A company that builds and installs shuttle warehouses, and makes its own racking, needs a pallet lift system for the head of each warehouse. Trucks set loaded pallets down near the floor. The system checks each load, brings it to any of four storage aisles stacked one above another, and hands it to a battery-driven carrier waiting there. It also moves carriers, each with its shuttle aboard, from aisle to aisle, so that a few can serve all levels.

Pallets arrive lengthwise, parallel to the aisles. Carriers take them broadside, at a right angle to that. Oversize loads and unread labels must be caught before they reach a lift.

The station stands indoors in a fence and carries no people. Loads must stay up when power fails. No carrier or pallet may roll into an open shaft. Fitters must be able to secure anything raised before working on it.

The maker has sheet-metal, roll-forming, welding, machining and coating shops, and regular suppliers of castings, forgings, gears, mouldings, extrusions, springs and drives.

| Target or limit | Value |
|---|---|
| Stations a year | 40 |
| Pallet | 1200 x 1000 x 150 mm |
| Loaded pallet | 1500 kg, 1200 mm high in all |
| Carrier with shuttle | rated 1000 kg (now about 650 kg) |
| Carrier size | 2080 x 1260 x 1370 mm, wheels at 1180 mm centres |
| Pallet handover above floor | 875, 2600, 4325, 6050 mm |
| Carrier track | 387.5 mm below handover |
| Set-down height | at most 750 mm |
| Lowest to highest stop, either load | at most 10 s |
| Level error during handover | at most 5 mm |
| Floor area | 7.2 x 7.2 m |
| Height | 9.6 m |
| Empty mass | at most 8 t |
| Supply | 380 V three-phase, 25.5 kW installed |
| Protection | IP54 |

## Design

**Two loads, two lifts**

One lift could take a carrier with its pallet aboard. It would raise 650 + 1500 = 2150 kg on every trip, and the carrier would be tied up while it waits and rides. Pallets move all day, carriers only now and then. I therefore use two lifts: a 1500 kg pallet lift with a chain conveyor on its deck, and a 1000 kg carrier lift with a cage that a carrier drives into. The carrier tower stands back, so that the aisles pass behind the pallet tower.

**Turning the direction without turning the pallet**

The pallet must arrive lengthwise and leave broadside. A turntable would turn the pallet too, and it would still leave lengthwise. Instead, a roller table stands between two chain strands. Four eccentrics of 12 mm throw lower it by 24 mm: its rollers go from 8 mm above the chains to 16 mm below, and the chains take the pallet away sideways. Rollers top out at 658 mm and chains at 650 mm.

A portal over the infeed reads labels and checks height and width. It doesn't check length, so an overlong load isn't caught before it reaches the lift, and that need is missed. Such a load would strike the carrier's control cabinet, 675 mm from the carrier's middle. Eyes past both ends of a pallet at the stop rail must catch it; their places, mounts and leads have to be worked out. The portal's height eye sits 1332 mm above the rollers. The carriage has 1344 mm clear over its deck, so any height that passes the portal fits, with 12 mm to spare.

**Balancing half the load**

Each counterweight balances its carriage and roughly half the load: 700 of 1500 kg, and 370 of the present carrier's 650 kg. Balancing the full rated load would add 800 + 630 kg and take the station from 7.0 t to about 8.4 t, over the limit. It would also leave the motor to hold the full load's weight when the carriage is empty.

I estimate the pallet carriage at 450 kg and its counterweight at 1150 kg. The worst imbalance is 450 + 1500 - 1150 = 800 kg, or 7.9 kN. Accelerating 3100 kg at 0.5 m/s² adds 1.6 kN, so the hoist needs 9.4 kN before friction and the motor's own inertia. The cage is about 660 kg against 1030 kg: 6.2 kN plus 1.3 kN gives 7.5 kN.

**One hoist unit for both lifts**

The pallet lift hangs on two steel-cord timing belts that pass under the carriage, over toothed pulleys and under the counterweight. Hung one to one, the drive would need twice the torque. At two to one, the pulley's 127.3 mm radius acts like 63.7 mm.

The carrier lift climbs two racks with module 4 pinions of 32 teeth, radius 64 mm. The two radii match, so both lifts use the same 11 kW gearmotor at 12.9:1. At 1460 rpm it gives 0.75 m/s. At 94% efficiency its 72 N·m becomes about 870 N·m, or 13.7 kN at the carriage and 13.6 kN at the cage. Its 150 N·m brake closes when power fails and holds 1935 N·m at the shaft; the pallet lift's worst imbalance needs 500 N·m.

Belts keep the 160 kg drive off the busy pallet carriage. Racks suit the cage because they hardly give as a carrier's wheels roll on. The price is a drive aboard the cage, with its power in a travelling cable.

Full load hangs on four belt falls: 1950 x 9.81 / 4 = 4.8 kN each, against a working load of 20 kN. Each pinion tooth takes 6.8 kN over 40 mm, about 120 MPa at the root; the racks are induction hardened. Pulleys and pinions sit on keyless locking assemblies rated 1770 N·m, so that each pair can be turned into phase and share the load.

**Towers from racking**

The uprights are the firm's 2.5 mm roll-formed S355 section, punched every 75 mm. Twenty lengths a station, 800 a year, would be a thin reason for a new rolling tool, but the racking already uses this one. Box-tube ties, diagonals, folded beams and flat braces bolt to the punched holes.

The middle frame of the pallet tower is loaded most. Belt falls put 15 kN over its top tie and the belts' fixed ends add 3.5 kN. With 9.4 kN on each bed bearer, 575 mm from the bolts, the 50 x 150 x 5 tie sees 5.4 kN·m, about 90 MPa before the bed's own weight. Each upright takes 9.4 kN on about 670 mm² net, 14 MPa.

**Carriages that take a pallet at the edge**

The hard case is a pallet whose whole weight sits at the deck's end, 586 mm from the middle. That tilts the carriage with 14.7 x 0.586 = 8.6 kN·m. Guide rollers 1300 mm apart on two rails take 3.3 kN each. The 50 x 100 x 3 end sills then see about 130 MPa, from 8.3 kN acting 345 mm outside the beam that the belts lift.

The frames are sawn box tube, S235 but for the cage's S355 bottom sides, welded in jigs. At 40 a year that needs no dies, and it asks only for square or mitred cuts and holes drilled before welding. Plates and covers are laser cut, and bent where they need a flange. The six idler pulleys are sand cast in iron, with 2° draft and 6 mm fillets, then turned; 240 a year suits a simple pattern. The four rope sheaves are turned from C45.

**Chains, rollers and the table lift**

Deck and feed use 12B-1 chains on 21-tooth sprockets. At 30 rpm they run at 0.2 m/s. With friction taken as a tenth of the weight, a full pallet needs 1470 N x 64 mm = 94 N·m of the gearmotor's 215 N·m. The same gearmotor turns the eccentrics. Pallet and table, about 1620 kg at 12 mm, need 191 N·m at mid-lift. This is the tightest drive here.

**Keeping things out of open shafts**

A weighted finger stands up at the cage, at each of the four landings and at the feed conveyor's mouth. A cam on the opposite structure tips it 60° only while the lift is at its level. Gravity raises it again, so it needs no power. The fingers are meant for creep speed.

**Bought parts and cables**

Gearmotors, bearings, belts, chains, racks, conveyor rollers, guide rollers, buffers and sensors are bought. Cables end in three floor boxes, which connect to a separate control cabinet. Travelling cables of 16 and 12 mm serve the cage, and of 10 and 12 mm the carriage. Two inductive sensors on each lift both see a stop's flag only within 3 mm. Slack belts or ropes, final limits, stop buttons and missing lock pins cut the torque.

**Assembly and service**

1. Anchor the feet, bolt the frames together lying flat, and raise them.
2. Join them with beams and braces; fit rails and buffers.
3. Lower in the carriages and counterweights; set the drives and the head frame.
4. Reeve belts and ropes, and level the carriages at their anchors.
5. Fit landings, conveyors and portal, then the cables, and set the level flags.

For service a 20 mm ball lock pin ties each lift to its tower. The hoist runs only with that pin back in its bracket.

**Check against the brief**

The changes I call for in this text aren't in the model that follows yet; all of them hold up its release.

| Target | Verdict |
|---|---|
| 40 a year | met; only the existing upright section needs rolling tools |
| 1500 kg pallet | static strength met by calculation, 130 of 235 MPa in the end sills; guide rollers' 3.3 kN to be confirmed with their supplier; fatigue of the end sills' welds isn't shown, and must be worked out once the buyer says how many pallets a day |
| Pallet size, 1200 mm load height | met; 1260 mm between guides, 1332 mm passes the portal |
| 1000 kg carrier | hoist force met by calculation, 7.5 of 13.6 kN; the cage's frame and guide rollers have no sum yet, and need one with a carrier's weight at the open end |
| Carrier size, track | met; 55 mm free to the cage's posts on each side, 25 mm to the eyes on one side; 2139 mm from rear bars to finger for its 2080 mm, and 69 mm free under the next landing's cam |
| Handover and track levels | met; landings lie 1 mm under the cage's tracks |
| Set-down at most 750 mm | met, 658 mm |
| 10 s | met by calculation; 5400 mm takes 8.7 s, the carrier's 5175 mm 8.4 s |
| 5 mm during handover | carrier lift to be tested; pallet lift missed for a moment |
| 7.2 x 7.2 m | met, 6.44 x 6.48 m over the foot plates |
| 9.6 m high | met, 8.68 m |
| 8 t | 7.0 t by estimate; the second brakes, stops and lock pins still to come must be weighed against the 1.0 t left |
| 380 V, 25.5 kW | met on rated power only: motors 25.35 kW, display and readers 0.1 kW; brake coils, the second brakes' too, and controls come on top, and the hoist motors' coils alone, 2 x 180 V x 0.5 A = 0.18 kW, pass the limit: does the buyer count them? |
| IP54 | to be tested; terminal boxes are IP65 |

The pallet deck may sink an estimated 7 mm on its belts as a pallet rolls on. The hoist then relevels at 20 mm/s, but the error passes 5 mm first. It must therefore stop 3.5 mm high to take a pallet and 3.5 mm low to give one up; 7 - 3.5 = 3.5 mm is left, to be tested. Its level sensors' window of 3 mm would bar such a stop, and must grow to 4.5 mm, so that the stop itself may err by 1 mm.

Other weak spots need a cure. Neither lift has a fall catch or a second brake, so the fence must keep people out. Each must get a second brake on its pulley or pinion shaft, sized to catch a full load if the gearbox fails. The fingers won't stop a carrier at full speed, so the need to keep carriers out of an open shaft is missed. The landings need buffered stops that open only for a docked cage, worked out for 1000 + 1500 = 2500 kg at top speed. The pallet lift's four aisle openings have none, so there the need is missed: only the controls keep a pallet out of the open shaft. At the feed conveyor's mouth the finger would have to take a full pallet's 0.5 x 1500 x 0.2² = 30 J and the chains' push; its strength for both is still to be calculated. Neither counterweight has a lock pin, so the need to secure anything raised is only partly met. With its lift pinned at the highest tie in reach, a counterweight still hangs 0.5 m (pallet lift) or 1.0 m (carrier lift) above its buffer, and must be propped before belts or ropes come off. Each needs its own lock pin, watched like the lifts'. The deck has no mechanical end stop and relies on its eyes and brake. Both its ends and the four aisle openings must get pallet stops, each opening only while the deck is level with the conveyor or aisle that it shuts off.

design.py (build123d, millimetres) builds the pieces and their assembly, and ends with product, the parts list, where each made piece names the folder of its shop programs. Part 1 of 6:

FILE: design.py
"""Lifting station of a shuttle warehouse: pallet lift, carrier lift and infeed."""
import math
from contextlib import contextmanager

from build123d import *


X, Y, Z = Vector(1, 0, 0), Vector(0, 1, 0), Vector(0, 0, 1)
SIDES = (-1, 1)
BASED = (Align.CENTER, Align.CENTER, Align.MIN)
HUNG = (Align.CENTER, Align.CENTER, Align.MAX)

# Stock sections: width, height, wall
TIE, THICK_TIE, DEEP_TUBE, HEAVY_TIE, BRACE_TUBE = (50, 100, 3), (50, 100, 6), (50, 150, 3), (50, 150, 5), (50, 40, 2)
SQUARE, THICK_SQUARE, HEAVY, POST, BOX_RAIL = (50, 50, 3), (50, 50, 6), (100, 100, 5), (100, 100, 3), (70, 70, 4)
STILE, STRUT_TUBE = (150, 50, 6), (40, 50, 2)
SLEEVE, SLEEVE_HOLE = (26.9, 4), 27  # 3/4 inch pipe, welded into the tubes that carry pillow blocks and rope terminals
NECK_SPACER = (17.2, 2.9)  # 3/8 inch pipe, between the walls of an upright's neck
TUBE, BIG = SQUARE[0], HEAVY[0]
PLATE, PAD_T = 10, 20  # thickness of cheeks, lugs and feet; of pads that take a large thread or are levered

# Fasteners: across flats, head, nut, nut with its nylon insert; clearance holes; washers: bore, outside, thickness
HEX = {6: (10, 4, 5.2, 7), 8: (13, 5.3, 6.8, 9.2), 10: (16, 6.4, 8.4, 11.4), 12: (18, 7.5, 10.8, 14.4), 14: (21, 8.8, 12.8, 17), 16: (24, 10, 14.8, 19.6), 20: (30, 12.5, 18, 24)}
CLEAR = {6: 6.6, 8: 9, 10: 11, 12: 13.5, 14: 15.5, 16: 17.5, 20: 21}
COARSE_CLEAR, ACCESS, LOCKED = 7, 20, ", thread lock"  # for M6 in long rows; passes the head of an M10 cap screw
WASHER = {8: (8.4, 16, 1.6), 16: (17, 30, 3), 20: (22, 60, 4)}
FLANGE_NUT = (15, 10, 21.8, 1.5)  # DIN 6923 M10: across flats, height, flange and its edge
KEY = {50: (14, 9, 5.5), 30: (8, 7, 4), 20: (6, 6, 3.5)}  # DIN 6885 by shaft: width, height, depth in the shaft
HUB_KEY, GEARBOX_KEY = {30: 32, 20: 25}, {50: 160, 30: 80}  # lengths
SET_SCREW = {50: (8, 10), 30: (6, 8), 20: (6, 8)}
SENSOR_D, SENSOR_L, SENSOR_NUT = 18, 100, (24, 4)  # M18 x 1 barrel
SENSOR_LUG, SENSOR_OUT, SENSOR_GAP = (47, 40, 6), 27, 4  # a welded lug, its hole from the weld; from an inductive sensor to its flag
RIVET_HOLE, RIVET_NUT, RIVET_HEAD = 9, (8.9, 13.9, 7.2, 7.4), (9.9, 0.6)  # M6 blind rivet nut: body, its length, neck's bore, neck's length
CLINCH_SHANK, CLINCH_BODY = (8.7, 0.9), (11, 4)  # M6 self-clinching nut
POWER, CONTROL, SMALL_POWER, SIGNAL, LEAD = 16, 12, 10, 8, 5  # diameters of the cables
CLAMP, EARTH_LUG = (70, 30, 30), (17, 1.5, 9, 30)  # twin cable clamp; earth lug: palm, its thickness, barrel, length

# Rack system of both towers
PITCH = 75  # of the holes in the uprights, counted from the floor
UPRIGHT_W, UPRIGHT_D, UPRIGHT_T, UPRIGHT_R = 100, 100, 2.5, 3
NECK, SHOULDER = 50.5, 36  # clear width of the neck that takes the ties; depth of the full width
NECK_HOLE, WEB_ROW = 80, 25  # bolt line behind the web; rows of holes beside its middle
END = 25  # from a bolt to the end of its tie
FOOT_L, FOOT_W, FOOT_BOLT = 200, 140, 78
STUB_L = 100
SPLICE_Z, SPLICE_L, SPLICE_D, SPLICE_T = 4162.5, 300, 30, 3  # the uprights come in two lengths
SPLICE_ROWS, FISHPLATE = [(k - 1.5) * PITCH for k in range(4)], (265, 38, 4)
BEAM_H, BEAM_D, BEAM_T, TAB_H, BEAM_GAP = 125, 50, 4, 105, 5  # BEAM_GAP: from the end of a flange to its upright
TAB_END, SHAFT_TAB_END = 22, 16  # past the bolts; a shaft beam's tab ends short of the bay's braces
BRACE_W, BRACE_T, BRACE_END = 50, 4, 20
FIRST_TIE, DIAGONAL_GAP = 375, 150
FLAG_H, FLAG_L, FLAG_T, FLAG_FOOT, FLAG_BOLT, FLAG_SLOT = 60, 120, 3, (140, 50), 32, 20  # one at every stop; its slots set the level
LEVEL_WINDOW = 3  # both level sensors see a flag only this far above and below its stop
LOCK_PIN, LOCK_HOLE, LOCK_GAP, LOCK_Z, LOCK_SLOT = (20, 100, 18), 21, 10, 150, 14  # pins a lift to a tie for service: diameter, grip, tip
SERVICE_Z, SERVICE_L, SERVICE_D, SERVICE_AT = 1200, 330, 60, (120, 235)  # bracket; its stop button and its stowed pin, from the upright

# Pallet tower; its own origin is the middle of the shaft
SHAFT_W, BAY_W, SHAFT_D = 1950, 1000, 1600
SHAFT_AT = Pos(SHAFT_W / 2, SHAFT_D / 2, 0)
SHAFT_H, SHAFT_STEP, SHAFT_TOP_TIE = 8315, 1800, 8100
SHAFT_TIES = [FIRST_TIE + k * SHAFT_STEP for k in range(5)]
MACHINE_TIE_Z = SHAFT_TIES[-1] + 2.5 * PITCH
FIRST_BEAM, SHAFT_LEVEL, SHAFT_TOP_BEAM, BAY_BEAM = 412.5, 1950, 8212.5, 7912.5
SHAFT_BEAMS = [2212.5 + k * SHAFT_LEVEL for k in range(3)]
SILL_BEAM = FIRST_BEAM - PITCH  # the lowest front beam passes under the feed conveyor's end
CROSS_RISE, CROSS_GAP = 1350, 262.5
REAR_BEAM_UP = 4 * PITCH  # above a landing's beam; the tallest load that the portal lets in passes under it
RAIL_Y, RAIL_Z, RAIL_BOLT = 400, (300, SHAFT_TIES[2], 8150), 15  # two lengths, butted on a tie
SHAFT_RAIL_X = SHAFT_W / 2 - TIE[0] / 2 - BOX_RAIL[0]
HANGER_W, HANGER_BOLT, SHELF_L, SHELF_T, SHELF_Z, GUSSET_L = 200, 60, 200, 15, 8000, 115
SHAFT_CLAMP_Y, CAR_CLAMP_Y, CAGE_CLAMP_X = 182.5, 517.5, 445  # where the travelling cables hang
BED_Y, BED_START = 145, 135  # bearers beside the middle, and their reach into the shaft
BED_PLATE, BED_PLATE_Y, BED_NOTCH = (910, 840, 40, 3), 160, 400  # length, width, flange, thickness; its middle; the way of belts and bolts
HOOD_R, HOOD_W, HOOD_T, HOOD_FOOT, HOOD_BOLT = 146, 270, 2, 44, (176, BED_Y - 30)

# Carrier tower; its own origin is its middle
TOWER_AT = Pos(-1915, 2300, 0)  # the carrier's aisle passes behind the pallet tower
TOWER_L, TOWER_D, TOWER_H, TOWER_STEP = 2500, 1700, 8575, 2175
TOWER_TIES = [FIRST_TIE + k * TOWER_STEP for k in range(4)]
GIRDER_Z, GIRDER_POSTS, GIRDER_STRUTS = (8025, 8550), (90, 625), ((1100, 700), (165, 565))  # struts: x at the top, x at the bottom
TOWER_BEAMS = [FIRST_BEAM + k * 1875 for k in range(5)]
RACK_LEVEL, TRANSFER_H = 1725, 387.5  # from aisle to aisle, for both lifts; the carrier's chains above its track
LANDINGS, TOWER_TOP_BEAM, LANDING_L = [FIRST_BEAM + k * RACK_LEVEL for k in range(4)], 8512.5, TOWER_D - UPRIGHT_W - 2 * BEAM_GAP
LANDING_H, LANDING_T = 132, 6  # a landing's beam, whose tabs bear the carrier's wheels and its push on the blocker
ENTRY_PLATE = (80, 50, 8)  # brings a landing up to the cage's tracks
BAR_RAIL, BAR_RAIL_Z = (70, 30), (300, TOWER_TIES[2], TOWER_H)
TOWER_RAIL_Y = TOWER_D / 2 - TIE[0] / 2 - BAR_RAIL[1]
HEAD_X, HEAD_BOLTS, TOP_BUFFER_Y = (-1420, 75), (-950, -350), 680
TROUGH_X, TROUGH_W, TROUGH_D, TROUGH_T, TROUGH_Z = 780, 110, 50, 3, (130, TOWER_TIES[1], 4775)
STRAP_W, STRAPS = 70, [950 + k * 1060 for k in range(4)]
DUCT_BOX, DUCT_BOX_AT, DUCT_EARS, DUCT_GLANDS = (150, 400, 100), (740, -970), (95, 120), (4, 25)  # low terminal box under the trough; its anchors; glands in its end: count, pitch
TROUGH_CABLE_Y = POWER - TROUGH_D - (TOWER_D + TIE[0]) / 2
PLAN_BRACE, PLAN_LUG, PLAN_LUG_Z = (20, 4), 35, 8475  # crossed under the head; from the corner of their lugs to each hole
ZONE_ARM, ZONE_STRAPS, ZONE_EYE = (45, 8), (TROUGH_X, 910), 745  # arm under the top tie: width, thickness; its straps; its sensor below the tie

# Guide roller group: the rail's face is y = 0
GUIDE_W, GUIDE_H, GUIDE_GAP, GUIDE_POST = 370, 200, 50, 160
ROLLER_D, ROLLER_W, ROLLER_OUT, ROLLER_THREAD, FACE_ROLLER = 80, 25, 65, 48, (18, 150)

# Pallet carriage; its own z = 0 is the underside of its frame
CAR_Z = 2224
CAR_L, CAR_W, CAR_POST = 2 * (SHAFT_RAIL_X - GUIDE_GAP - PLATE), 1340, 1520
CAR_GUIDES, SKIRT_DROP, SKIRT_T = (210, 1510), 275, 2
IDLER_BEAM_Y, DECK_BEARER_Y, IDLER_DROP, BELT_Y = 125, 470, 145, 44
CAR_LEVEL_Z, CAR_STRIKE, SKIRT_NOTCH = 713.5, 105, 110  # level sensors; width of the plates that meet the buffers; half the notch

# Carrier cage; its own z = 0 is the underside of its frame
CAGE_Z = 4962.5
CAGE_L, CAGE_W, CAGE_H = 2170, 2 * (TOWER_RAIL_Y - GUIDE_GAP - PLATE), 1810
CAGE_BARS, CAGE_MAST, CAGE_GUIDES, CAGE_STRUT = (610, 1190), 560, (160, 2240), (850, 260)
TRACK_Y, TRACK_OUT, MAST_BOLTS = 590, 105, (55, 105)
CROSSHEAD_X, BEARER_X, PILLOW_Y, ROPE_Y = 260, (-380, 310), (420, 630), 280  # two pillow blocks hold each pinion square to its rack
PAN, PAN_ENDS, PAN_SCREW = (460, 150, 65, 2), ((-675, -345), (195, 675)), 40  # drive pans: width, depth, flange, thickness; y of the front and the rear one
CAGE_LEVEL_Z, CAGE_EYE_Z, MAST_CAP = 1525, 260, (-150, 685)

# Hoist drive, the same on both lifts
HOIST_SHAFT, HOIST_RATIO, FIT, SHAFT_PLAY, SHAFT_LEAD = 50, 12.9, 0.02, 0.05, 0.4
GEARBOX_X, GEARBOX_Y, GEARBOX_W, MOTOR_UP, MOTOR_D = (-112, 200), (-112, 180), 210, 60, 260
MOTOR_L, COWL_L, ARM_T = 400, 240, 12
ARM_SCREWS, ARM_PIN = [(x, y) for x in (90, 160) for y in (-20, 100)], 240
ARM_BOSS, ARM_BOSS_THREAD = 30, 40  # welded across the bearer that holds the torque arm
PILLOW_H, PILLOW_BOLTS, PILLOW_FOOT, PILLOW_SCREW = 57.2, 159, 21, 26  # UCP210
PILLOW_INSERT = (62.5, -19, 51.6)  # its inner ring: outside, start, length
GEARBOX_SCREW = -GEARBOX_W / 2 - 12
BELT_W, BELT_T, BELT_PITCH, BELT_CORDS = 75, 8, 20, 9  # steel-cord timing belt ISO 17396 AT20, 20 kN working load; cords as drawn
PULLEY_TEETH, PULLEY_D, PULLEY_GAP = 40, 251.8, (10.6, 15, 4.7)  # a gap: its floor, its mouth, its depth
PULLEY_W, PULLEY_FLANGE, PULLEY_RIM, PULLEY_WEB = 84, (268, 3), 230, 20  # flange: diameter, thickness; inside of the rim
CAST_DRAFT, CAST_FILLET = 2, 6
PULLEY_HUB, PULLEY_END, SHAFT_COLLAR, IDLER_D = 120, 30, 58, 252
LOCKING_SET, LOCKING_SCREWS = (80, 24), (12, 32.5)  # locking assembly 50 x 80: outside, width; screws M8 and their circle's radius
BELT_KEEPER = (145, 325)  # a bolt that keeps a slack belt between its idler's flanges: radius, angle
MODULE, PINION_TEETH, RACK_W, RACK_BACK, RACK_PITCH_LINE = 4, 32, 40, 5, 35
PINION_R, PINION_SPACER = MODULE * PINION_TEETH / 2, (57, 3.2)
PINION_X = -RACK_BACK - RACK_PITCH_LINE - PINION_R
RACK_TEETH, RACK_BELOW, RACK_HOLE, RACK_STEP = 500, 390, 12, 500
PINION_Z = CAGE_Z + CAGE_H + BIG + PILLOW_H
RACK_L, RACK_Z = RACK_TEETH * math.pi * MODULE, PINION_Z - RACK_BELOW * math.pi * MODULE
RACK_SCREWS = [2100 + k * RACK_STEP for k in range(13)]
ROPE_X, ROPE_D = PINION_X + PILLOW_BOLTS / 2, 10
SHEAVE_D, SHEAVE_R, SHEAVE_Z, SHEAVE_GAP = 260, 120, 8330, 56  # SHEAVE_R: to the rope's middle
SHEAVE_PLATE, SHEAVE_BOLT, CHEEK_FOOT, CHEEK_EAR = (220, 170, 12), (85, 62), 90, 40
ROPE_GUARDS = [(138, 90), (138, 10)]  # bolts that keep a slack rope in its groove: radius, angle
WHEEL_BEARING, WHEEL_HUB, WHEEL_W, WHEEL_LIP = (40, 80, 30.2), 110, 44, 70  # 3208
CLIP_T, CLIP_GROOVE = 2.5, (83.5, 2.65)  # DIN 472
IDLER_GAP, PIN_HEAD, PIN_THREAD = 2 * (IDLER_BEAM_Y - PLATE) - TIE[0], (55, 8), 36
PIN_FLATS = 46  # a spanner holds the pin by its head
# A belt's socket hangs in its anchor's eye on the plain shoulder of a screw to ISO 7379
SOCKET_PIN_D = 12  # shoulder diameter, h8
SOCKET_PIN_L = 40  # shoulder length, +0.25 / 0
SOCKET_PIN_M = 10  # thread, major diameter
SOCKET_PIN_PITCH = 1.5  # thread pitch
SOCKET_PIN_B = 16  # thread length below the shoulder, neck included
SOCKET_PIN_NECK = 7.91  # neck diameter between thread and shoulder
SOCKET_PIN_NECKW = 3  # neck length, without thread
SOCKET_PIN_RELIEF = 2  # grinding relief under the head, where the shoulder doesn't guide
SOCKET_PIN_HEAD = 18  # head diameter
SOCKET_PIN_K = 8  # head height
SOCKET_PIN_HEX = 6  # hexagon socket, across flats
SOCKET_PIN_SOCKET = 4.9  # socket depth
ANCHOR_THREAD, ANCHOR_HEAD, ANCHOR_EYE = 150, (32, 60), (29, 40, SOCKET_PIN_D + 0.3, 15)  # eye: thickness, length, pin, pin from the end
ANCHOR_PIN = ANCHOR_EYE[3] - ANCHOR_THREAD - ANCHOR_HEAD[1]
ANCHOR_FLAT = 6  # from the axis; it keeps the anchor from twisting
SOCKET, SOCKET_EAR = (84, 40, 20, 130), (29.6, 6, 20)  # wedge socket: width, thickness at its head and at its mouth, length; ears: gap, thickness, reach
TERMINAL_THREAD, TERMINAL_SLEEVE = 250, (22, 110)
SPRING = (32, 16.3, 66)
SLACK_SPRING, SLACK_TRAVEL = (32, 16.3, 40), 10  # free length 51: 740 N against the 1000 N that the empty carriage hangs on an anchor
SLACK_LUG, BED_BUTTON_X, CAGE_BUTTON_X = 40, 930, -600  # from an anchor to the lug of its sensor; stop buttons beside the drives
CUP_FLATS, CUP_BORE, CUP_H = 41, 33, 56

# Counterweights
WEIGHT_W, FILLER_L, FILLER_T, TIE_ROD_Y = 740, 630, 80, 200
TOWER_WEIGHT_X, TOWER_WEIGHT_Z, TOWER_WEIGHT_H, TOWER_FILLERS = -1370, 880, 1560, (16, 148)  # fillers: count, width
WEIGHT_COVER, WEIGHT_SCREWS = (704, TOWER_FILLERS[0] * FILLER_T, 2), (340, (-520, 0, 520))  # its screws, from the middle of the frame
SHAFT_WEIGHT_H, SHAFT_FILLERS, WEIGHT_IDLER_UP = 920, (9, 300), 140  # the top beam keeps a slack belt on the idlers
SHOE, SHOE_SLOT, SHOE_BOLT, SHOE_END = (60, 100, 35), (6, 22), 18, 100
T_RAIL, T_RAIL_BOLT = (50, 50, 5), 15  # ISO 7465 T50/A
T_RAIL_Y = WEIGHT_W / 2 + SHOE[2] - SHOE_SLOT[1] + 1 + T_RAIL[1]
TOWER_T_RAIL, SHAFT_T_RAIL = 8000, 7650
BRACKET_H, BRACKET_T, BRACKET_FOOT, BRACKET_BOLT, BRACKET_SLOT = 80, 6, 70, (45, 20), 8
BUFFER, PEDESTALS, PEDESTAL_TOP, SWITCH_AT = (80, 80), (235, 145), (150, 100), (70, 15)  # the switch stands below the buffer's full stroke
TALL_STOP, SHORT_STOP = [PLATE + h + SHELF_T + BUFFER[1] for h in PEDESTALS]
CAR_RANGE = (TALL_STOP + SHELF_T - CAR_Z, SHELF_Z - BUFFER[1] - DEEP_TUBE[1] - CAR_POST - TIE[1] - CAR_Z)  # from buffer to buffer
CAGE_RANGE, SHAFT_WEIGHT_Z = (SHORT_STOP - CAGE_Z, TOWER_WEIGHT_Z - SHORT_STOP), TALL_STOP + CAR_RANGE[1]
CAR_BUFFER = (CAR_L / 2 - 55, 250)

# Blockers; the pivot is their origin
BLOCKER_Y, BLOCKER_DROP, BLOCKER_BOLT, BLOCKER_TILT = 200, 40, 35, 80
FINGER_L, FINGER_W, FINGER_HUB, FINGER_T, FINGER_SLOT, BLOCKER_T = 200, 44, 35, 15, (45, 100), 15
FINGER_Z = BLOCKER_T + 4
KEEPER_X, KEEPER_Y, KEEPER_SCREW, LIP_T = (-22, 80), (94, 140), (42, 11), 20  # it stops the finger upright and backs it against the carrier
BALANCE_R, BALANCE_T, BALANCE_ARC, BALANCE_SCREWS = (19, 90), 20, (210, 360), (60, (275, 335))  # it raises the finger from every angle, and shuts its bearing in
PIVOT_BEARING, STOP_PIN, STOP_UP = (20, 42, 12), (5, 8, 30), 80  # 6004; spring pin ISO 8752
STRIKER_D, STRIKER_L, STRIKER_R, STRIKER_SWING = 16, 27, 45, 30
PIVOT_WASHER = (6.4, 25, 1.5)
PIVOT_SPIGOT, STRIKER_SPIGOT, SPIGOT_PLAY, PRESS = 16, 10, 0.2, 0.012  # the finger's seat is M7, so that its bearing stays free
CAM_Z, CAM_DWELL, CAM_BACK, CAM_STAND = 66, 5, -100, -70
CAM_LOWER, CAM_UPPER = ((-36, -132), (-26, -115)), ((6, 40), (-36, 180))  # flat enough to be passed at full speed
CAGE_GAP = TOWER_L / 2 - TUBE - CAGE_L / 2
MOUTH_Y, MOUTH_Z, MOUTH_SEAT, MOUTH_GUSSET = 40, 485, (180, 115), 75  # the blocker at the feed conveyor's end: face, pivot, its seat, its gussets
DECK_CAM_DWELL, DECK_CAM_SCREWS = 95, (25, 75)  # the dwell lasts through the buffers' stroke

# Chain conveyors: deck and feed
DECK_CHAIN, DECK_LINK = (19.05, 12.07, 21, 11.1), (11.68, 22.7, 16.13)  # ISO 606 12B-1; between the plates, over the pins, plate height
STRAND_X, STRAND_END, SHAFT_UP = 520, 85, 104  # SHAFT_UP: above the strand's underside
STRIP, RIDGE, STRIP_SCREW = (46, 9), (11, 2.8), 13  # the chain's rollers run on the ridge
COUNTERSINK = 13.6  # ISO 10642 M6
DECK_C, FEED_C, CAM_C = 61.5 * DECK_CHAIN[0], 162.5 * DECK_CHAIN[0], 41.5 * DECK_CHAIN[0]
FEED_Y, FEED_Z, FEED_TIES, FEED_GUIDE_L = 20, 474, (-130, -1300), 1600
CONVEYOR_SHAFT, CHEEK, FLANGE_BOLTS, FLANGE_EAR, FLANGE_FOOT, FLANGE_SCREW = 30, (-80, 200, 90), 117, 15.5, 14, 35  # UCFL206
TAKE_UP, JACK_LUG, JACK_AT, JACK_SCREW = 24, (40, 24), (80, 10), 50  # a tail shaft's way is more than the 19.05 of a double link
CHEEK_X = STRAND_X - TUBE / 2 - PLATE
DRIVE_FOOT, DRIVE_SCREW, DRIVE_ARM = 96, -68, DECK_C / 2 - IDLER_BEAM_Y
DRIVE_SCREWS, STAY = [(x, z) for x in (-20, 70) for z in (-35, 35)], (58, 74, 60)  # the stay's flat on both sides of the gearmotor's middle, and its upstand
DRIVE_X = 360  # the gearmotors hang beside a bearing, where shaft and pallet sag least
SMALL_HUB = (69, 30, 18)  # diameter, end and set screw, from the middle of the teeth
SIDE_GUIDE_X, SIDE_GUIDE_H, SIDE_GUIDE_D, SIDE_GUIDE_T, EYE_AT = 630, 230, 50, 3, (540, 195)
LOAD_EYE = -250  # sees that the deck is taken
FEED_COVER, FEED_COVER_END, FEED_COVER_GAP = (986, 586, 30, 3), 30, 4  # three panels between the strands: width, length, flange, thickness
FEED_COVER_Z = FEED_Z + SHAFT_UP + CHEEK[2] / 2  # their underside; the first also lies on the bearings' cheeks
FEED_COVER_SCREWS, HEAD_COVER_SCREWS, COVER_BRACKET = (-230, 230), (-230, 35), (40, 50, 5, 33)  # bracket: width, legs, thickness, its screw
MOTOR_HOOD, MOTOR_HOOD_Y = (156, 28, 2, 21), (-425, 90)  # over the gearmotor, 6 under the chains' top: width, height, thickness, rise
LEVEL_FOOT, STRAND_LUG = 60, 60
STOP_RAIL, STOP_RAIL_Z, END_STOP_X, END_STOP_Y = 1130, 680, 615, 440  # stops a pallet on the table: length, underside, face, its two brackets
END_EYE, FEED_EYE, TABLE_FLAG = END_STOP_X + 30, 650, (75, 20, 5, 30)  # flag: reach, height, thickness, above the tie's middle
GAP_EYE, GAP_ARM, GAP_ARM_BOLTS = (80, 778), (40, 5, 515), (-130, -180)  # looks across the shaft's mouth; its arm: width, thickness, height of the foot
DUCT_PLATE, DUCT_HOLE = (300, 225, 6), (-150, 80)

# Roller conveyors
LINE_Y, ROLL_Z, ROLL_D, ROLL_HALF = -2395, 618, 80, 600
ROLL_CHAIN, ROLL_LINK, ROLL_ROWS = (12.7, 8.51, 14, 7.2), (7.75, 17, 11.8), (553, 573)  # ISO 606 08B-1
ROLL_PITCH, ROLL_DRIVE_C, ROLL_DRIVE_SLANT = 12 * ROLL_CHAIN[0], 20 * ROLL_CHAIN[0], 2 * 360 / ROLL_CHAIN[2]
INFEED_X, INFEED_ROLLS, TABLE_ROLLS, ROLL_END = -610, 13, 6, 55  # the infeed ends 30 short of a pallet at the stop rail
INFEED_TIES, STOP_BUTTON_X = (-940, -177, 600), 2.5 * ROLL_PITCH
SIDE_H, SIDE_D, SIDE_T, AXLE_UP, GUARD_W, GUARD_T, GUARD_SCREW = 130, 44, 4, 28, 100, 2, 26
INFEED_RAIL, INFEED_RAIL_AT, RAIL_LEAD_IN = 1850, (-65, 550, 695), 45  # guide rails, 25 clear of a pallet: length; middle and underside; angle of the mouth
RAIL_ARM, RAIL_ARMS, RAIL_ARM_SLOT = (50, 6), [k * ROLL_PITCH for k in (-4.5, -1.5, 1.5, 4.5)], 10  # their brackets stand between the rollers
MOTOR_PLATE, MOTOR_BOLT, MOTOR_SLOT = (150, 160, 6), 35, 13  # the slots take up the drive chain
TABLE_LEG_Y, TABLE_TIE_X, TABLE_SHOE_Y, THROW, CAM_BEARING, CAM_SPROCKET_X = 235, 385, 250, 12, (70, 110, 20), 200  # 6014
TABLE_UNDER = ROLL_Z - AXLE_UP - SIDE_H / 2 - TUBE
CAM_SHAFT_Z = TABLE_UNDER - CAM_BEARING[1] / 2 - THROW
ECCENTRIC = (78, 30, 20)  # collar, end and set screw, from the middle of the bearing

# Portal
PORTAL_X, PORTAL_HALF, PORTAL_H, PORTAL_EYE = -380, 760, 2590, 1990
HEADER_H, HEADER_D, HEADER_T, HEADER_LIP, HEADER_EYE = 470, 90, 3, 25, (540, 66)
GROMMET = (25, 32, 40, 3)  # bore, seat, flange and its thickness
DISPLAY, DISPLAY_RIM = (1250, 370, 50), 20
POST_COVER, POST_SCREWS = (70, 40), (22, (150, 1100, 2200, 2385, 2570))  # width and foot; the screws beside its middle, and their heights
TERMINAL_BOX, BOX_BOLT, BOX_EAR, GLAND_STEP, GLAND_ROW = (460, 300, 150), CROSSHEAD_X, PLATE, 35, 12

# Loads
PALLET, CARTON, CARTONS = (1200, 1000, 150), (390, 325, 345), (3, 3, 3)
CARRIER_WHEEL, CARRIER_RIM, CARRIER_AXLE = (280, 60), 200, 880
CARRIER_HALF = TRACK_Y - CARRIER_WHEEL[1] / 2 - 2
CARRIER_L, CARRIER_BAY, CARRIER_Z = 2060, 1120, (35, 95, 370)  # underside, floor of the shuttle's bay, top of the drive chests
BATTERY_CABINET = [(-985, CARRIER_Z[2]), (-800, CARRIER_Z[2]), (-800, 1365), (-905, 1365), (-985, 1230)]
CONTROL_CABINET = [(675, CARRIER_Z[2]), (930, CARRIER_Z[2]), (930, 1130), (785, 1365), (675, 1365)]
HOUSING, CARRIER_SCANNER, CARRIER_EYES = (1040, 175, 70, 10), (915, 715), ((-865, 1270), (735, 640))  # wheel housing: end, underside, width, gap round the tyre
CARRIER_STRAND, SHUTTLE_RAIL = 90, (440, 70, 15)  # depth of a chain strand; rail: middle, width, height
SHUTTLE, SHUTTLE_Z, SHUTTLE_WAIST = (940, 1100), (120, 235, 300, 340), 820  # underside, over the wheels, lid, lifting deck
SHUTTLE_WHEEL, SHUTTLE_AXLES, SHUTTLE_ROLLER = (120, 50), (300, 440), (44, 40, 524)  # side roller: diameter, height, place
SHUTTLE_SENSOR, SHUTTLE_LAMP = (310, 170), (-175, 265)
GROUND_STOP, HANDOVER = FEED_Z - TIE[1] - CAR_Z, 1500  # hoist's place at the feed conveyor; the pallet's way onto it
CAGE_STOPS = [z - TUBE / 2 - CAGE_Z for z in LANDINGS]
PALLET_LOAD, CARRIER_LOAD, GRAVITY = 1500, 1000, 9.81


def pitch_radius(chain):
    return chain[0] / 2 / math.sin(math.pi / chain[2])


def tip_radius(chain):
    return round(pitch_radius(chain) + 0.24 * chain[0], 1)


def polar(r, degrees):
    return r * math.cos(math.radians(degrees)), r * math.sin(math.radians(degrees))


HOIST_R = PULLEY_TEETH * BELT_PITCH / 2 / math.pi
IDLER_X = SHAFT_W / 2 - 2 * HOIST_R
SHAFT_WEIGHT_X = SHAFT_W / 2 + 2 * HOIST_R
BED_Z = MACHINE_TIE_Z + HEAVY_TIE[1] / 2
GEARBOX_AT, CAGE_GEARBOX_AT = -(BED_Y + BIG / 2 + ARM_T + GEARBOX_W / 2), ROPE_Y - BIG / 2 - ARM_T - GEARBOX_W / 2
SHAFT_SPAN, TOWER_SPAN = SHAFT_D - 2 * NECK_HOLE, TOWER_L - 2 * NECK_HOLE
NECK_HALF = NECK / 2 + UPRIGHT_T
PLAN_CORNER = (TOWER_SPAN / 2, TOWER_D / 2 - NECK_HALF - PLAN_LUG)
DECK_TOP = SHAFT_UP + pitch_radius(DECK_CHAIN) + DECK_LINK[2] / 2
CAR_STOPS = [round(CAGE_Z + stop + 2 * TUBE + TRANSFER_H - DECK_TOP) - TIE[1] - CAR_Z for stop in CAGE_STOPS]  # the deck level with the carrier in each aisle
HANDOVER_TURN = round(math.degrees(HANDOVER / pitch_radius(DECK_CHAIN)))
SHAFT_BRACKET = SHAFT_WEIGHT_X - SHAFT_W / 2 - TIE[0] / 2
TOWER_BRACKET = -TOWER_WEIGHT_X - TOWER_L / 2 - BEAM_T
SHEAVES_X = (ROPE_X - SHEAVE_R, TOWER_WEIGHT_X + SHEAVE_R)


# ---------------------------------------------------------------- Shapes that many pieces share

def tube(section, length, across=(), down=(), top=(), inside=(), mitre=(0, 0)):
    """Box tube along X, centred. Holes: across (x, z, d), down (x, y, d), top (x, y, d) in the upper wall only,
    and inside (x, z) for an M10 cap screw that passes the wall on -Y and bears on the other."""
    w, h, wall = section
    with BuildPart() as piece:
        with BuildSketch(Plane.YZ):
            RectangleRounded(w, h, 2 * wall)
            RectangleRounded(w - 2 * wall, h - 2 * wall, wall, mode=Mode.SUBTRACT)
        extrude(amount=length / 2 + (2 * w if any(mitre) else 0), both=True)
        if any(mitre):
            for side, angle in zip(SIDES, mitre):
                split(bisect_by=Plane((side * length / 2, 0, 0), z_dir=Vector(*polar(side, -angle))), keep=Keep.BOTTOM)
        for x, z, d in across:
            with Locations(Location((x, 0, z), (90, 0, 0))):
                Hole(d / 2, w)
        for x, z in inside:
            with Locations(Location((x, -w / 2, z), (90, 0, 0))):
                CounterBoreHole(CLEAR[10] / 2, ACCESS / 2, w - wall, w)
        for x, y, d in down:
            with Locations((x, y, h / 2)):
                Hole(d / 2, h)
        for x, y, d in top:
            with Locations((x, y, h / 2)):
                Hole(d / 2, 2 * wall)
    return piece.part


def plate(corners, t, holes=(), r=0):
    """Flat piece on XY from its corners, rounded by r, with holes (x, y, d)."""
    with BuildPart() as piece:
        with BuildSketch() as outline:
            Polygon(*corners, align=None)
            if r:
                fillet(outline.vertices(), r)
            for x, y, d in holes:
                with Locations((x, y)):
                    Circle(d / 2, mode=Mode.SUBTRACT)
        extrude(amount=t, dir=Z)
    return piece.part


def oblong(w, h):
    return [(-w / 2, -h / 2), (w / 2, -h / 2), (w / 2, h / 2), (-w / 2, h / 2)]


def folded(middle, t, r, plane=Plane.YZ):
    """Section of bent sheet from its middle line and inner radius."""
    with BuildSketch(plane) as section:
        with BuildLine():
            FilletPolyline(*middle, radius=r + t / 2)
        trace(line_width=t)
    return section.sketch


def channel(h, d, t, plane=Plane.YZ):
    """Section of a channel: its back on y = 0, its flanges toward +y."""
    return folded([(d, (t - h) / 2), (t / 2, (t - h) / 2), (t / 2, (h - t) / 2), (d, (h - t) / 2)], t, t, plane)


def half_section(points):
    """Section of a round piece from its corners (radius, z)."""
    with BuildSketch(Plane.XZ) as section:
        Polygon(*points, align=None)
    return section.sketch


def tooth_gap(chain):
    """One side of the gap between two teeth on +X: seat radius, end of the seat, outer end of the flank."""
    seat = 0.505 * chain[1]
    end = Vector(pitch_radius(chain), 0) + Vector(*polar(seat, 120))
    return seat, end, end + Vector(*polar(0.6 * chain[0], 30))


def tooth_gaps(chain, z=0):
    seat, end, tip = tooth_gap(chain)
    with BuildSketch() as gap:
        with BuildLine():
            ThreePointArc(end, (pitch_radius(chain) - seat, 0), (end.X, -end.Y))
            Polyline((end.X, -end.Y), (tip.X, -tip.Y), tip, end)
        make_face()
    with BuildSketch(Plane.XY.offset(z)) as gaps:
        with PolarLocations(0, chain[2]):
            add(gap.sketch)
    return gaps.sketch


def keyed_bore(shaft, z=0):
    """Bore with its DIN 6885 keyway on +X."""
    w, h, sunk = KEY[shaft]
    with BuildSketch(Plane.XY.offset(z)) as bore:
        Circle(shaft / 2)
        Rectangle(shaft / 2 - sunk + h + 0.3, w, align=(Align.MIN, Align.CENTER))
    return bore.sketch


def set_screw_seat(shaft, z):
    """Section of the tapped hole that runs along +Y from a bore."""
    with BuildSketch(Plane((0, 0, z), z_dir=Y)) as seat:
        Circle(SET_SCREW[shaft][0] / 2)
    return seat.sketch


def keyed_shaft(d, ends, keys, collar=0):
    """Shaft along Z with sunk keyways (z, length) on +X, and a collar of this length about z = 0."""
    w, h, sunk = KEY[d]
    with BuildPart() as shaft:
        with BuildSketch(Plane.XY.offset(ends[0])):
            Circle((d - SHAFT_PLAY) / 2)
        extrude(amount=ends[1] - ends[0])
        chamfer(shaft.edges().filter_by(GeomType.CIRCLE), SHAFT_LEAD)
        if collar:
            Cylinder(SHAFT_COLLAR / 2, collar)
        with BuildSketch(Plane((d / 2 - sunk, 0, 0), x_dir=Z, z_dir=X)):
            for z, length in keys:
                with Locations((z, 0)):
                    SlotOverall(length + 0.2, w)
        extrude(amount=h, mode=Mode.SUBTRACT)
    return shaft.part


def ring(bore, outside, length, z=0):
    with BuildPart() as piece:
        with BuildSketch(Plane.XY.offset(z)):
            Circle(outside / 2)
            Circle(bore / 2, mode=Mode.SUBTRACT)
        extrude(amount=length)
    return piece.part


def within(levels, ends):
    """The levels that lie between two ends, measured from the middle."""
    return [z - sum(ends) / 2 for z in levels if ends[0] < z < ends[1]]


def both(*values):
    return [side * v for v in values for side in SIDES]


# ---------------------------------------------------------------- Rack members of both towers

def upright_line():
    """Middle line of the rolled section: web, shoulder, slope at 45 degrees, neck."""
    wide, neck = (UPRIGHT_W - UPRIGHT_T) / 2, (NECK + UPRIGHT_T) / 2
    half = [(wide, UPRIGHT_T / 2), (wide, SHOULDER), (neck, SHOULDER + wide - neck), (neck, UPRIGHT_D)]
    return [(-x, y) for x, y in half[::-1]] + half


def upright_holes(foot, head):
    return [z - foot for z in range(PITCH, int(head) - END + 1, PITCH) if z > foot]


def upright(foot, head):
    with BuildPart() as post:
        extrude(folded(upright_line(), UPRIGHT_T, UPRIGHT_R, Plane.XY), amount=head - foot, dir=Z)
        with Locations(*[Location((x, 0, z), (90, 0, 0)) for x in both(WEB_ROW) for z in upright_holes(foot, head)]):
            Hole(CLEAR[10] / 2, 2 * UPRIGHT_T)
        with Locations(*[Location((0, NECK_HOLE, z), (0, 90, 0)) for z in upright_holes(foot, head)]):
            Hole(CLEAR[10] / 2, UPRIGHT_W)
    return post.part


def make_upright():  # turned over, it is also the upper length of the pallet tower
    return upright(PLATE, SPLICE_Z)


def make_long_upright():
    return upright(SPLICE_Z, TOWER_H)


def make_upright_splice():
    with BuildPart() as splice:
        extrude(channel(UPRIGHT_W - 2 * UPRIGHT_T - 1, SPLICE_D, SPLICE_T), amount=SPLICE_L / 2, both=True)
        with BuildSketch(Plane.XZ):
            with GridLocations(PITCH, 2 * WEB_ROW, SPLICE_L // PITCH, 2):
                Circle(CLEAR[10] / 2)
        extrude(amount=-SPLICE_T, mode=Mode.SUBTRACT)
    return splice.part


def make_fishplate():  # joins the necks of two lengths
    return plate(oblong(*FISHPLATE[:2]), FISHPLATE[2], [(x, 0, CLEAR[10]) for x in SPLICE_ROWS], 5)


def make_neck_spacer():
    return sleeve(TUBE, NECK_SPACER)


def make_foot_plate():
    return plate(oblong(FOOT_L, FOOT_W), PLATE, [(x, 0, CLEAR[12]) for x in both(FOOT_BOLT)], 8)


def make_post_stub():  # stands in the neck of an upright
    return tube(SQUARE, STUB_L, across=[(PITCH - PLATE - STUB_L / 2, 0, CLEAR[10])])


def bracket_holes():
    return [(x, z, CLEAR[10]) for x in both(T_RAIL_Y + BRACKET_BOLT[0]) for z in both(BRACKET_BOLT[1])]


def make_shaft_tie():
    bolts = [(x, 0, CLEAR[10]) for x in both(SHAFT_SPAN / 2, HANGER_BOLT)] + [(x, z, CLEAR[10]) for x in both(RAIL_Y + RAIL_BOLT) for z in both(END)]
    return tube(TIE, SHAFT_SPAN + 2 * END, across=bolts + bracket_holes() + [((TUBE - CAR_W) / 2, 0, LOCK_HOLE), (SHAFT_CLAMP_Y, 0, CLEAR[10])])


def make_machine_tie():
    ends = [(x, z, CLEAR[10]) for x in both(SHAFT_SPAN / 2) for z in both(PITCH / 2)]
    lugs = [(x, 0, CLEAR[10]) for x in both(BED_Y - END, BED_Y + END)]
    return tube(HEAVY_TIE, SHAFT_SPAN + 2 * END, across=ends + lugs + [(x, 0, CLEAR[10]) for x in both(RAIL_Y + RAIL_BOLT)])


def make_tower_tie():
    bolts = [(x, 0, CLEAR[10]) for x in both(TOWER_SPAN / 2)] + [(x, z, CLEAR[10]) for x in ZONE_STRAPS for z in both(END)]
    return tube(TIE, TOWER_SPAN + 2 * END, across=bolts + [((TUBE - CAGE_L) / 2, 0, LOCK_HOLE)], inside=[(-RAIL_BOLT, z) for z in both(END)])


def diagonal(span, step):
    c = math.hypot(span, step - 2 * DIAGONAL_GAP)
    return tube(BRACE_TUBE, round(c + 2 * BRACE_END), across=[(x, 0, CLEAR[10]) for x in both(c / 2)])


def make_shaft_diagonal():
    return diagonal(SHAFT_SPAN, SHAFT_STEP)


def make_tower_diagonal():
    return diagonal(TOWER_SPAN, TOWER_STEP)


def face_beam(span, holes=(), end=TAB_END, h=BEAM_H, t=BEAM_T):
    """Channel between two uprights; its back runs on as a tab over each web."""
    bolt = span / 2 - WEB_ROW
    with BuildPart() as beam:
        extrude(channel(h, BEAM_D, t), amount=(span - UPRIGHT_W) / 2 - BEAM_GAP, both=True)
        with BuildSketch(Plane.XZ):
            RectangleRounded(2 * (bolt + end), TAB_H, 6)
        extrude(amount=-t)
        with BuildSketch(Plane.XZ):
            with GridLocations(2 * bolt, PITCH, 2, 2):
                Circle(CLEAR[10] / 2)
            for x, z, d in holes:
                with Locations((x, z)):
                    Circle(d / 2)
        extrude(amount=-t, mode=Mode.SUBTRACT)
    return beam.part


def make_shaft_beam():
    return face_beam(SHAFT_W, end=SHAFT_TAB_END)


def make_bay_beam():
    return face_beam(BAY_W)


def make_tower_beam():
    return face_beam(TOWER_D, bracket_holes())


def make_landing_beam():
    return face_beam(TOWER_D, [(-BLOCKER_Y + y, 0, ACCESS) for y in both(BLOCKER_BOLT)], h=LANDING_H, t=LANDING_T)


def make_landing_bearer():  # keeps the open beam from twisting, from tab to tab
    return tube(THICK_TIE, LANDING_L, inside=[(-BLOCKER_Y + y, 0) for y in both(BLOCKER_BOLT)])


def make_entry_plate():
    return plate(oblong(*ENTRY_PLATE[:2]), ENTRY_PLATE[2], r=5)


PACKER_W = BEAM_D - LANDING_T - 2 * THICK_TIE[2]


def make_landing_packer():  # lies between the bearer and the beam's upper flange under an entry plate
    return plate(oblong(ENTRY_PLATE[0], PACKER_W), PLATE, r=5)


def cross_brace(span):
    c = math.hypot(span - 2 * WEB_ROW, CROSS_RISE)
    return plate(oblong(round(c + 2 * BRACE_END), BRACE_W), BRACE_T, [(x, 0, CLEAR[10]) for x in both(c / 2)])


def make_shaft_brace():
    return cross_brace(SHAFT_W)


def make_bay_brace():
    return cross_brace(BAY_W)


def make_tower_brace():
    return cross_brace(TOWER_D)


def make_brace_spacer():  # lifts the outer brace over the inner one
    return ring(CLEAR[10], 36, BRACE_T)


def make_cap_beam():
    return tube(POST, SHAFT_D + UPRIGHT_D)


def make_girder_chord():
    return tube(SQUARE, TOWER_SPAN + 2 * END, across=[(x, 0, CLEAR[10]) for x in both(TOWER_SPAN / 2)], down=[(x, 0, CLEAR[12]) for x in HEAD_BOLTS], inside=[(-RAIL_BOLT, 0)])


GIRDER_CLEAR = GIRDER_Z[1] - GIRDER_Z[0] - TUBE


def make_girder_post():
    return tube(SQUARE, GIRDER_CLEAR)


def strut(section, run, rise):
    """Slanted tube between two level members."""
    angle = math.degrees(math.atan2(run, rise))
    return tube(section, math.hypot(run, rise), mitre=(angle, angle))


def make_girder_strut():
    return strut(STRUT_TUBE, GIRDER_STRUTS[0][0] - GIRDER_STRUTS[0][1], GIRDER_CLEAR)


def make_plan_brace():
    c = 2 * math.hypot(*PLAN_CORNER)
    return plate(oblong(round(c + 2 * BRACE_END - 10), PLAN_BRACE[0]), PLAN_BRACE[1], [(x, 0, CLEAR[8]) for x in both(c / 2)])


def make_brace_lug():  # its back lies on y = 0, round the bolt
    t, leg = BRACE_T, PLAN_LUG
    with BuildPart() as lug:
        extrude(folded([(t / 2, -BRACE_END), (t / 2, leg - t / 2), (leg + BRACE_END, leg - t / 2)], t, t), amount=FISHPLATE[1] / 2, both=True)
        with Locations(Rot(90, 0, 0)):
            Hole(CLEAR[10] / 2, t)
        with Locations((0, leg, leg)):
            Hole(CLEAR[8] / 2, t)
    return lug.part


# ---------------------------------------------------------------- Sensor mounts and service locks

def sensor_lug(t):
    """Its edge x = 0 is welded; the sensor looks out of the face z = 0."""
    length, w, _ = SENSOR_LUG
    with BuildPart() as lug:
        Box(length, w, t, align=(Align.MIN, Align.CENTER, Align.MAX))
        fillet(lug.edges().filter_by(Axis.Z).group_by(Axis.X)[-1], 10)
        with Locations((SENSOR_OUT, 0, 0)):
            Hole(SENSOR_D / 2)
    return lug.part


def make_sensor_lug():
    return sensor_lug(SENSOR_LUG[2])


def make_conveyor_lug():
    return sensor_lug(TABLE_FLAG[2])


def make_level_flag():  # its foot lies on z = 0 toward +Y, its blade on y = 0
    (h, reach), t = FLAG_FOOT, FLAG_T
    with BuildPart() as flag:
        extrude(folded([(reach, t / 2), (t / 2, t / 2), (t / 2, FLAG_L)], t, t), amount=h / 2, both=True)
        with BuildSketch(Plane.XZ):
            with Locations(*[(x, FLAG_L) for x in both((h + FLAG_H) / 2)]):
                RectangleRounded(h, 2 * (FLAG_L - END), 5)
        extrude(amount=-t, mode=Mode.SUBTRACT)
        with BuildSketch():
            with Locations(*[(x, FLAG_BOLT) for x in both(PITCH / 2)]):
                SlotCenterToCenter(FLAG_SLOT, CLEAR[10])
        extrude(amount=t, mode=Mode.SUBTRACT)
    return flag.part


def make_zone_arm():  # y = 0 is the middle of the tie
    (w, t), x, top = ZONE_ARM, (CAGE_L - TUBE) / 2, -TIE[1] / 2
    start, tip = ZONE_STRAPS[0] - w, -ZONE_EYE - w / 2
    straps = [(s + dx, y) for s in ZONE_STRAPS[::-1] for dx, y in ((w / 2, top), (w / 2, -top), (-w / 2, -top), (-w / 2, top))]
    corners = [(start, top), (start, top - w), (x - w / 2, top - w), (x - w / 2, tip), (x + w / 2, tip), (x + w / 2, top), *straps]
    return plate(corners, t, [(s, END, CLEAR[10]) for s in ZONE_STRAPS] + [(x, -ZONE_EYE, SENSOR_D)], 6)


CAR_LOCK, CAGE_LOCK = [(span - TIE[0] - size) / 2 - LOCK_GAP - PLATE for span, size in ((SHAFT_W, CAR_L), (TOWER_D, CAGE_W))]


def make_car_lock_arm():
    return tube(THICK_SQUARE, CAR_LOCK)


def make_cage_lock_arm():
    return tube(THICK_SQUARE, CAGE_LOCK)


def make_lock_plate():  # the pin's balls catch behind it
    with BuildPart() as end:
        with BuildSketch():
            RectangleRounded(TUBE + 10, TUBE + 10, 8)
            SlotCenterToCenter(LOCK_SLOT, LOCK_HOLE, mode=Mode.SUBTRACT)
        extrude(amount=PLATE)
    return end.part


def make_service_bracket():  # x = 0 is the middle of the upright
    button, pin = SERVICE_AT
    with BuildPart() as bracket:
        extrude(channel(LOCK_PIN[1], SERVICE_D, SIDE_T, Plane.YZ.offset(UPRIGHT_W / 2)), amount=SERVICE_L, dir=-X)
        with BuildSketch(Plane.XZ):
            with Locations(*[(x, 0) for x in both(WEB_ROW)]):
                Circle(CLEAR[10] / 2)
            with Locations(*[(-x - button, z) for x, z in BUTTON_SCREWS]):
                Circle(CLEAR[6] / 2)
            with Locations((-pin, 0)):
                Circle(SENSOR_D / 2)
        extrude(amount=-SIDE_T, mode=Mode.SUBTRACT)
        with Locations((-pin, SERVICE_D / 2, 0)):
            Hole(LOCK_HOLE / 2)
    return bracket.part


BUTTON_PLATE = (80, 100)


def make_button_plate():  # its lower edge is welded
    w, h = BUTTON_PLATE
    return plate([(x, y + (w - h) / 2) for x, y in oblong(w, h)], SIDE_T, [(x, y, CLEAR[6]) for x, y in BUTTON_SCREWS], 3)


# ---------------------------------------------------------------- Rails, brackets and buffers

SHAFT_RAIL_BOLTS = [RAIL_Z[1] + END] + [z - END for z in SHAFT_TIES]
TOP_RAIL_BOLTS = [SHAFT_TOP_TIE - END, MACHINE_TIE_Z]  # of the left rail and of the right one
TOWER_RAIL_BOLTS = [z + dz for z in TOWER_TIES for dz in both(END)] + list(GIRDER_Z)


def shaft_rail(ends):
    return tube(BOX_RAIL, ends[1] - ends[0], down=[(x, -RAIL_BOLT, CLEAR[10]) for x in within(SHAFT_RAIL_BOLTS + TOP_RAIL_BOLTS, ends)])


def make_lower_shaft_rail():
    return shaft_rail(RAIL_Z[:2])


def make_upper_shaft_rail():
    return shaft_rail(RAIL_Z[1:])


def tower_rail(ends):
    holes = [(x, -RAIL_BOLT, 10) for x in within(TOWER_RAIL_BOLTS, ends)] + [(x, -RACK_BACK - RACK_HOLE, 8) for x in within(RACK_SCREWS, ends)]
    return plate(oblong(ends[1] - ends[0], BAR_RAIL[0]), BAR_RAIL[1], holes)


def make_lower_tower_rail():
    return tower_rail(BAR_RAIL_Z[:2])


def make_upper_tower_rail():
    return tower_rail(BAR_RAIL_Z[1:])


def make_rack():  # module 4, teeth toward +Y, the pitch line on y = 0; sold in lengths that are butted
    p, lean, floor = math.pi * MODULE, math.tan(math.radians(20)), -1.25 * MODULE
    tip, root = p / 4 - MODULE * lean - 0.1, p / 4 - floor * lean - 0.1
    teeth = [((k + 0.5) * p + dx, y) for k in range(RACK_TEETH) for dx, y in ((-root, floor), (-tip, MODULE), (tip, MODULE), (root, floor))]
    corners = [(RACK_L, floor), *teeth[::-1], (0, floor), (0, -RACK_PITCH_LINE), (RACK_L, -RACK_PITCH_LINE)]
    with BuildPart() as rack:
        extrude(Face(Wire.make_polygon([(x, y, -RACK_W / 2) for x, y in corners])), amount=RACK_W, dir=Z)
        with Locations(*[Location((z - RACK_Z, RACK_HOLE - RACK_PITCH_LINE, side * RACK_W / 2), (90 - 90 * side, 0, 0)) for z in RACK_SCREWS for side in SIDES]):
            CounterBoreHole(CLEAR[8] / 2, 7.5, 9, RACK_W / 2)
    return rack.part


def t_rail(length, levels):  # sold in lengths of 5 m that are joined by fishplates and drilled on site
    w, h, t = T_RAIL
    with BuildPart() as rail:
        with BuildSketch():
            Rectangle(w, t, align=(Align.CENTER, Align.MIN))
            Rectangle(t, h, align=(Align.CENTER, Align.MIN))
        extrude(amount=length)
        with BuildSketch(Plane.XZ):
            with Locations(*[(x, z) for x in both(T_RAIL_BOLT) for z in levels]):
                Circle(CLEAR[8] / 2)
        extrude(amount=-t, mode=Mode.SUBTRACT)
    return rail.part


def make_shaft_weight_rail():
    return t_rail(SHAFT_T_RAIL, SHAFT_TIES)


def make_tower_weight_rail():
    return t_rail(TOWER_T_RAIL, TOWER_BEAMS)

def rail_bracket(reach):
    """Angle: its foot lies on z = 0 toward +Y, the rail on y = 0 at z = reach; slots set the rail both ways."""
    t = BRACKET_T
    with BuildPart() as bracket:
        extrude(folded([(BRACKET_FOOT, t / 2), (t / 2, t / 2), (t / 2, reach + 40)], t, 8), amount=BRACKET_H / 2, both=True)
        with BuildSketch():
            with Locations(*[(x, BRACKET_BOLT[0]) for x in both(BRACKET_BOLT[1])]):
                SlotCenterToCenter(BRACKET_SLOT, CLEAR[10], rotation=90)
        extrude(amount=t, mode=Mode.SUBTRACT)
        with BuildSketch(Plane.XZ):
            with Locations(*[(0, reach + dz) for dz in both(T_RAIL_BOLT)]):
                SlotCenterToCenter(BRACKET_SLOT, CLEAR[8], rotation=90)
        extrude(amount=-t, mode=Mode.SUBTRACT)
    return bracket.part


def make_shaft_rail_bracket():
    return rail_bracket(SHAFT_BRACKET)


def make_tower_rail_bracket():
    return rail_bracket(TOWER_BRACKET)


def make_tall_pedestal():
    return tube(BOX_RAIL, PEDESTALS[0])


def make_short_pedestal():
    return tube(BOX_RAIL, PEDESTALS[1])


def make_pedestal_top():
    length, width = PEDESTAL_TOP
    return plate([(x + (length - width) / 2, y) for x, y in oblong(length, width)], SHELF_T, [(0, 0, 12), (SWITCH_AT[0], 0, SENSOR_D)], 8)


def make_buffer_pad():
    return plate(oblong(BUFFER[0], BUFFER[0]), SHELF_T, [(0, 0, 12)], 8)


def make_buffer():
    with BuildPart() as buffer:
        Cylinder(BUFFER[0] / 2, BUFFER[1], align=BASED)
        fillet(buffer.edges().sort_by(Axis.Z)[-1], 15)
        Cylinder(6, 20, align=HUNG)
    return buffer.part


TROUGH_BOLTS = [z - END for z in TOWER_TIES[:2]] + [z + END for z in TOWER_TIES[1:3]]  # the last also holds the cables' clamp


def trough(ends):
    with BuildPart() as duct:
        extrude(channel(TROUGH_W, TROUGH_D, TROUGH_T), amount=(ends[1] - ends[0]) / 2, both=True)
        with Locations(*[Location((x, 0, 0), (90, 0, 0)) for x in within(TROUGH_BOLTS, ends)]):
            Hole(CLEAR[10] / 2, TROUGH_T)
    return duct.part


def make_lower_trough():
    return trough(TROUGH_Z[:2])


def make_upper_trough():
    return trough(TROUGH_Z[1:])


def make_trough_strap():
    return plate(oblong(TROUGH_W, STRAP_W), TROUGH_T, r=3)


# ---------------------------------------------------------------- Heads of the towers

HANGER_H = SHAFT_TOP_TIE - SHAFT_TIES[-1] + TIE[1]
ANCHOR_OUT = HOIST_R - TIE[0] / 2 - PLATE  # from the hanger to the belts
TOP_BUFFER_OUT = SHELF_L - 42  # the carriage's left upper buffer
BED_BUFFER = (-TIE[0] / 2 - PLATE - TOP_BUFFER_OUT, -BED_Y - (BIG + PLATE) / 2, SHELF_Z - BED_Z)  # the right one, level with it
BUFFER_ARM, STUD_NOTCH = (150, 70, 85), (30, 10)  # the arm's lap on the bed bearer: length, height; its depth over the pad


def make_hanger_plate():
    return plate(oblong(HANGER_W, HANGER_H), PLATE, [(x, y, CLEAR[10]) for x in both(HANGER_BOLT) for y in both((HANGER_H - TIE[1]) / 2)], 8)


def anchor_holes(x):
    """Two holes with a flat on +X, for the belt anchors."""
    with BuildSketch() as holes:
        with Locations(*[(x, y) for y in both(BELT_Y)]):
            Circle(8.4)
        with Locations((x + ANCHOR_FLAT + 0.3, 0)):
            Rectangle(10, 4 * BELT_Y, align=(Align.MIN, Align.CENTER), mode=Mode.SUBTRACT)
    return holes.sketch


def make_hanger_shelf():
    with BuildPart() as shelf:
        Box(SHELF_L, HANGER_W, SHELF_T, align=(Align.MIN, Align.CENTER, Align.MIN))
        extrude(anchor_holes(ANCHOR_OUT), amount=SHELF_T, mode=Mode.SUBTRACT)
        with Locations((TOP_BUFFER_OUT, 0, SHELF_T)):
            Hole(6)
    return shelf.part


def make_hanger_gusset():
    return plate([(0, 0), (0, -350), (15, -350), (GUSSET_L, -80), (GUSSET_L, 0)], PLATE, [(ANCHOR_OUT, -SENSOR_OUT, SENSOR_D)])


BED_L = BED_START + BAY_W + TIE[0] / 2
BED_MIDDLE = BED_L / 2 - BED_START


def make_bed_bearer():
    sleeves, hood = [(x - BED_MIDDLE, 0, SLEEVE_HOLE) for x in both(PILLOW_BOLTS / 2)], [(HOOD_BOLT[0] - BED_MIDDLE, y, CLEAR[10]) for y in both(BED_Y - HOOD_BOLT[1])]
    return tube(HEAVY, BED_L, across=[(ARM_PIN - BED_MIDDLE, 0, ARM_BOSS)], down=sleeves + hood)


def make_bed_plate():  # closes the bay under the gearmotor; its back lies on z = 0
    length, w, flange, t = BED_PLATE
    with BuildPart() as sheet:
        extrude(channel(w, flange, t, Plane((0, 0, 0), x_dir=-Z, z_dir=X)), amount=length / 2, both=True)
        with BuildSketch():
            with Locations((-length / 2, -BED_PLATE_Y)):
                RectangleRounded(2 * BED_NOTCH, 2 * BED_Y + BIG, 10)
        extrude(amount=-t, mode=Mode.SUBTRACT)
    return sheet.part


def sleeve(length, pipe=SLEEVE):
    return ring(pipe[0] - 2 * pipe[1], pipe[0], length)


def make_long_sleeve():
    return sleeve(BIG)


def make_short_sleeve():
    return sleeve(STILE[1])
